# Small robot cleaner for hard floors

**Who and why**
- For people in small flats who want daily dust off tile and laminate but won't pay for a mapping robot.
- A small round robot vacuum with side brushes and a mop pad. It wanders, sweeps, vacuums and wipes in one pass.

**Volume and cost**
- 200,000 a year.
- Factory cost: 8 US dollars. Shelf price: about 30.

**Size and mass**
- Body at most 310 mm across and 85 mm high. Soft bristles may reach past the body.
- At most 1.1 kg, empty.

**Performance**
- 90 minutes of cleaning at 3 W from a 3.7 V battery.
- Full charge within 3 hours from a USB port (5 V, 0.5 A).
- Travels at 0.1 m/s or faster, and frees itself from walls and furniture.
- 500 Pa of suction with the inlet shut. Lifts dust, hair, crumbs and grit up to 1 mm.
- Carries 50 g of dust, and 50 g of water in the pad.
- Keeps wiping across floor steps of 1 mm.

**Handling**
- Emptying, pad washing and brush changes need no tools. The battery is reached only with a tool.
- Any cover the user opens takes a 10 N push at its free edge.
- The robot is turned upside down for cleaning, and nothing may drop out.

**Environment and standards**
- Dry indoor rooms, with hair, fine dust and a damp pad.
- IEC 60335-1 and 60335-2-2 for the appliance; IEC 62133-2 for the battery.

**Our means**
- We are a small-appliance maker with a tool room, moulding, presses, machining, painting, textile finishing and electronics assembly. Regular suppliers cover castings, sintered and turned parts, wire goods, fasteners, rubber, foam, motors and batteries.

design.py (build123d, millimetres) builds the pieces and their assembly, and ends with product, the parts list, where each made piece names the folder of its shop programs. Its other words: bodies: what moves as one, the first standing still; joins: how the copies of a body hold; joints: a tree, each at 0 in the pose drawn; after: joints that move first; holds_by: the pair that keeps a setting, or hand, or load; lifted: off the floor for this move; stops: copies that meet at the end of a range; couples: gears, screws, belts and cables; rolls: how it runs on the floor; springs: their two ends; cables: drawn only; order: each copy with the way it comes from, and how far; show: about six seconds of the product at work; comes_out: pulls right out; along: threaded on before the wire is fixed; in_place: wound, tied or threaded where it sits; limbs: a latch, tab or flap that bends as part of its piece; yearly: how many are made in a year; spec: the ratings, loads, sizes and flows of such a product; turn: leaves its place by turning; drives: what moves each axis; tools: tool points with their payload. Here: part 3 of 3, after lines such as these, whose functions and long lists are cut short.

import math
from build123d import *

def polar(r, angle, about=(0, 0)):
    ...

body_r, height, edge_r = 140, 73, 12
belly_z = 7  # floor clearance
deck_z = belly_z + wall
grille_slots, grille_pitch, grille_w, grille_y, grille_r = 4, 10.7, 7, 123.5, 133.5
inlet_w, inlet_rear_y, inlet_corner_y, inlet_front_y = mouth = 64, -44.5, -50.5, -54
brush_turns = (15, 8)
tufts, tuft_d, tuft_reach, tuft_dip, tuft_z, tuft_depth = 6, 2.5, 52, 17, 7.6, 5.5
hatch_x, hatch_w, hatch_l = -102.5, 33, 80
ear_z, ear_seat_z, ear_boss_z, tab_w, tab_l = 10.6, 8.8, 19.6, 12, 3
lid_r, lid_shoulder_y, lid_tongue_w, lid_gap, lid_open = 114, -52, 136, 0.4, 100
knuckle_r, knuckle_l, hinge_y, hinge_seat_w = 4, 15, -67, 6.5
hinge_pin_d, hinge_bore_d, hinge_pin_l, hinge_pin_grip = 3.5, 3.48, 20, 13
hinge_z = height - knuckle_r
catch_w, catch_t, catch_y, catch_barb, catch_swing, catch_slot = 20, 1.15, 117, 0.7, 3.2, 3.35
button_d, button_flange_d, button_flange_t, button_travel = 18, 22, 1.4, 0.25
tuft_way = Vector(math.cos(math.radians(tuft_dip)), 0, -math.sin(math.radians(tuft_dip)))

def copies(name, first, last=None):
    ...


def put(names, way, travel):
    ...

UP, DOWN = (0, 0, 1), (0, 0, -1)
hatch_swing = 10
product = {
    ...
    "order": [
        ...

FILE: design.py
        {"group": "cover", "steps": [{"put": ["Gearbox cover-1"]}, put(["Drive motor-1", "Drive motor shaft-1"], UP, 30), put("Motor pinion-1", DOWN, 12)]},
        # The turret stays open until gear and pulley are on, so that an anvil backs the foot of its shaft
        {"group": "gearbox", "steps": [
            {"put": ["Gearbox base-1"]}, put("@turret", DOWN, 48), put(copies("Gear pin", 2), UP, 20), put("Output gear-1", UP, 22),
            put("@reverse", UP, 26), put("Cluster gear-2", UP, 22), put("Cluster gear-1", UP, 20),
            put("@cover", UP, 20), put(copies("Gearbox screw", 4), UP, 35), put("Motor cap-1", UP, 16),
            put(copies("Cap screw", 2), UP, 22), put(copies("Drive pulley", 2), UP, 20),
            put("@axle", DOWN, 22), put("Turret cover-1", DOWN, 22), put(copies("Turret screw", 2), DOWN, 14)]},
        {"group": "fan", "steps": [{"put": ["Fan seat-1"]}, put(["Fan motor-1", "Fan motor shaft-1"], UP, 20), put(copies("Motor screw", 2), DOWN, 18), put("Impeller-1", DOWN, 14)]},
        *[{"group": f"wheel {k}", "steps": [{"put": [f"Rear wheel-{k}"]}, put(f"Rear tyre-{k}", (1, 0, 0), 16), put(f"Wheel pin-{k}", (1, 0, 0), 24)]} for k in (1, 2)],
        *[{"group": f"tuft {k}", "steps": [{"put": [f"Tuft anchor-{k}"]}, {"put": [f"Tuft-{k}"], "in_place": "wound"}]} for k in range(1, 2 * tufts + 1)],
        *[{"group": f"brush {k + 1}", "steps": [{"put": [f"Brush hub-{k + 1}"]}, *[
            put(f"@tuft {k * tufts + n + 1}", tuple(tuft_way.rotate(Axis.Z, turn + 360 * n / tufts)), tuft_depth + 3) for n in range(tufts)]]} for k, turn in enumerate(brush_turns)],
        {"group": "board", "steps": [{"put": ["Board-1"]}, put(["Switch-1", "Switch plunger-1"], UP, 8), put(copies("Socket", 4), UP, 8)]},
        {"group": "top", "steps": [{"put": ["Top shell-1"]}, put(copies("Light pipe", 2), UP, 20)]},
        {"group": "lid", "steps": [{"put": ["Lid-1"]}, put("Hinge pin-1", (-1, 0, 0), hinge_pin_l), put("Hinge pin-2", (1, 0, 0), hinge_pin_l)]},
        {"group": "mop", "steps": [{"put": ["Mop plate-1"]}, put(copies("Mop spring", 2), UP, 18)]},
        {"group": "hatch", "steps": [{"put": ["Hatch-1"]}, put("Cell pad-1", UP, 8)]},
        {"group": "filter", "steps": [{"put": ["Filter frame-1"]}, put("Filter cloth-1", (0, -1, 0), 6)]},
        {"group": "bin", "steps": [{"put": ["Bin-1"]}, put("@filter", UP, 48), put("Bin cover-1", UP, 8)]},
        {"group": "pad", "steps": [{"put": ["Mop pad-1"]}, {"put": ["Overlock thread-1"], "in_place": "threaded"},
                                   *[put([f"Loop patch-{k}", f"Hook patch-{k}"], UP, 6) for k in (1, 2)]]},
        {"put": ["Chassis-1"]}, put(["@wheel 1"], DOWN, 30), put(["@wheel 2"], DOWN, 30), put("@mop", DOWN, 20), put(copies("Mop screw", 2), UP, 48),
        put("@gearbox", UP, 60), put(copies("Mount screw", 3), UP, 55), put(copies("Brush spindle", 2), UP, 55),
        {"put": ["Belt-1"], "in_place": "wound"}, {"put": ["Belt-2"], "in_place": "wound"},  # endless belts, stretched 8 % over their pulleys
        put(copies("Retainer", 2), UP, 30), put(copies("Retainer screw", 4), UP, 36),
        put("Fan cover-1", UP, 42), put("@fan", UP, 40), put(copies("Fan screw", 4), UP, 52), put(["Inlet gasket-1", "Outlet gasket-1"], UP, 45),
        put("@board", UP, 22), put(copies("Board screw", 2), UP, 22), put("Cell socket-1", DOWN, 36), put("Charge jack-1", UP, 35), put(copies("Plug", 4), UP, 15),
        put("Button-1", UP, 12), put("@top", UP, 60), put(copies("Shell screw", 6), DOWN, 62), put("@bin", UP, 55),
        {"put": ["@lid"], "turn": {"at": [0, hinge_y, hinge_z], "axis": [1, 0, 0], "angle": 30}, "from": UP, "travel": 20}, put(copies("Hinge cap", 2), UP, 15),
        {"put": ["Cell buffer-1"], "path": [[0, -3, 0], [0, 0, -25]]}, put("Plug-5", DOWN, 32), put("Cell-1", DOWN, 32),
        {"put": ["@hatch"], "turn": {"at": [hatch_x, -hatch_l / 2, belly_z], "axis": [-1, 0, 0], "angle": hatch_swing},
         "path": [[0, *polar(tab_l + 0.2, -hatch_swing)], [0, 0, -15]]},
        put("Hatch screw-1", DOWN, 15), put("@pad", DOWN, 12), put("@brush 1", DOWN, 15), put("@brush 2", DOWN, 15),
    ],
    "show": [
        {"move": {"button": button_travel}, "seconds": 0.3},
        {"move": {"button": 0}, "light": True, "seconds": 0.2},
        {"move": {"turret shaft": 1440, "drive axle": 1440, "impeller": 7200}, "seconds": 2.2, "steady": True},
        {"move": {"turret shaft": 1800, "impeller": 10800}, "seconds": 1.2, "steady": True},
        {"move": {"catch": catch_swing}, "seconds": 0.2},
        {"move": {"lid": lid_open}, "seconds": 1},
        {"move": {"bin": 55}, "seconds": 0.9},
    ],
    # With the inlet shut the impeller's tips run at over 30 m/s, which gives about 500 Pa.
    "spec": {"grams": 910, "size": [None, None, height], "volts": 3.7, "watts": 3, "run_hours": 1.6,
             "flows": [{"of": "air", "bar": 0.005, "in": [0, (inlet_rear_y + inlet_front_y) / 2, belly_z + 2], "out": [grille_pitch / 2, grille_y + 4, deck_z], "bore": 6}]},
}
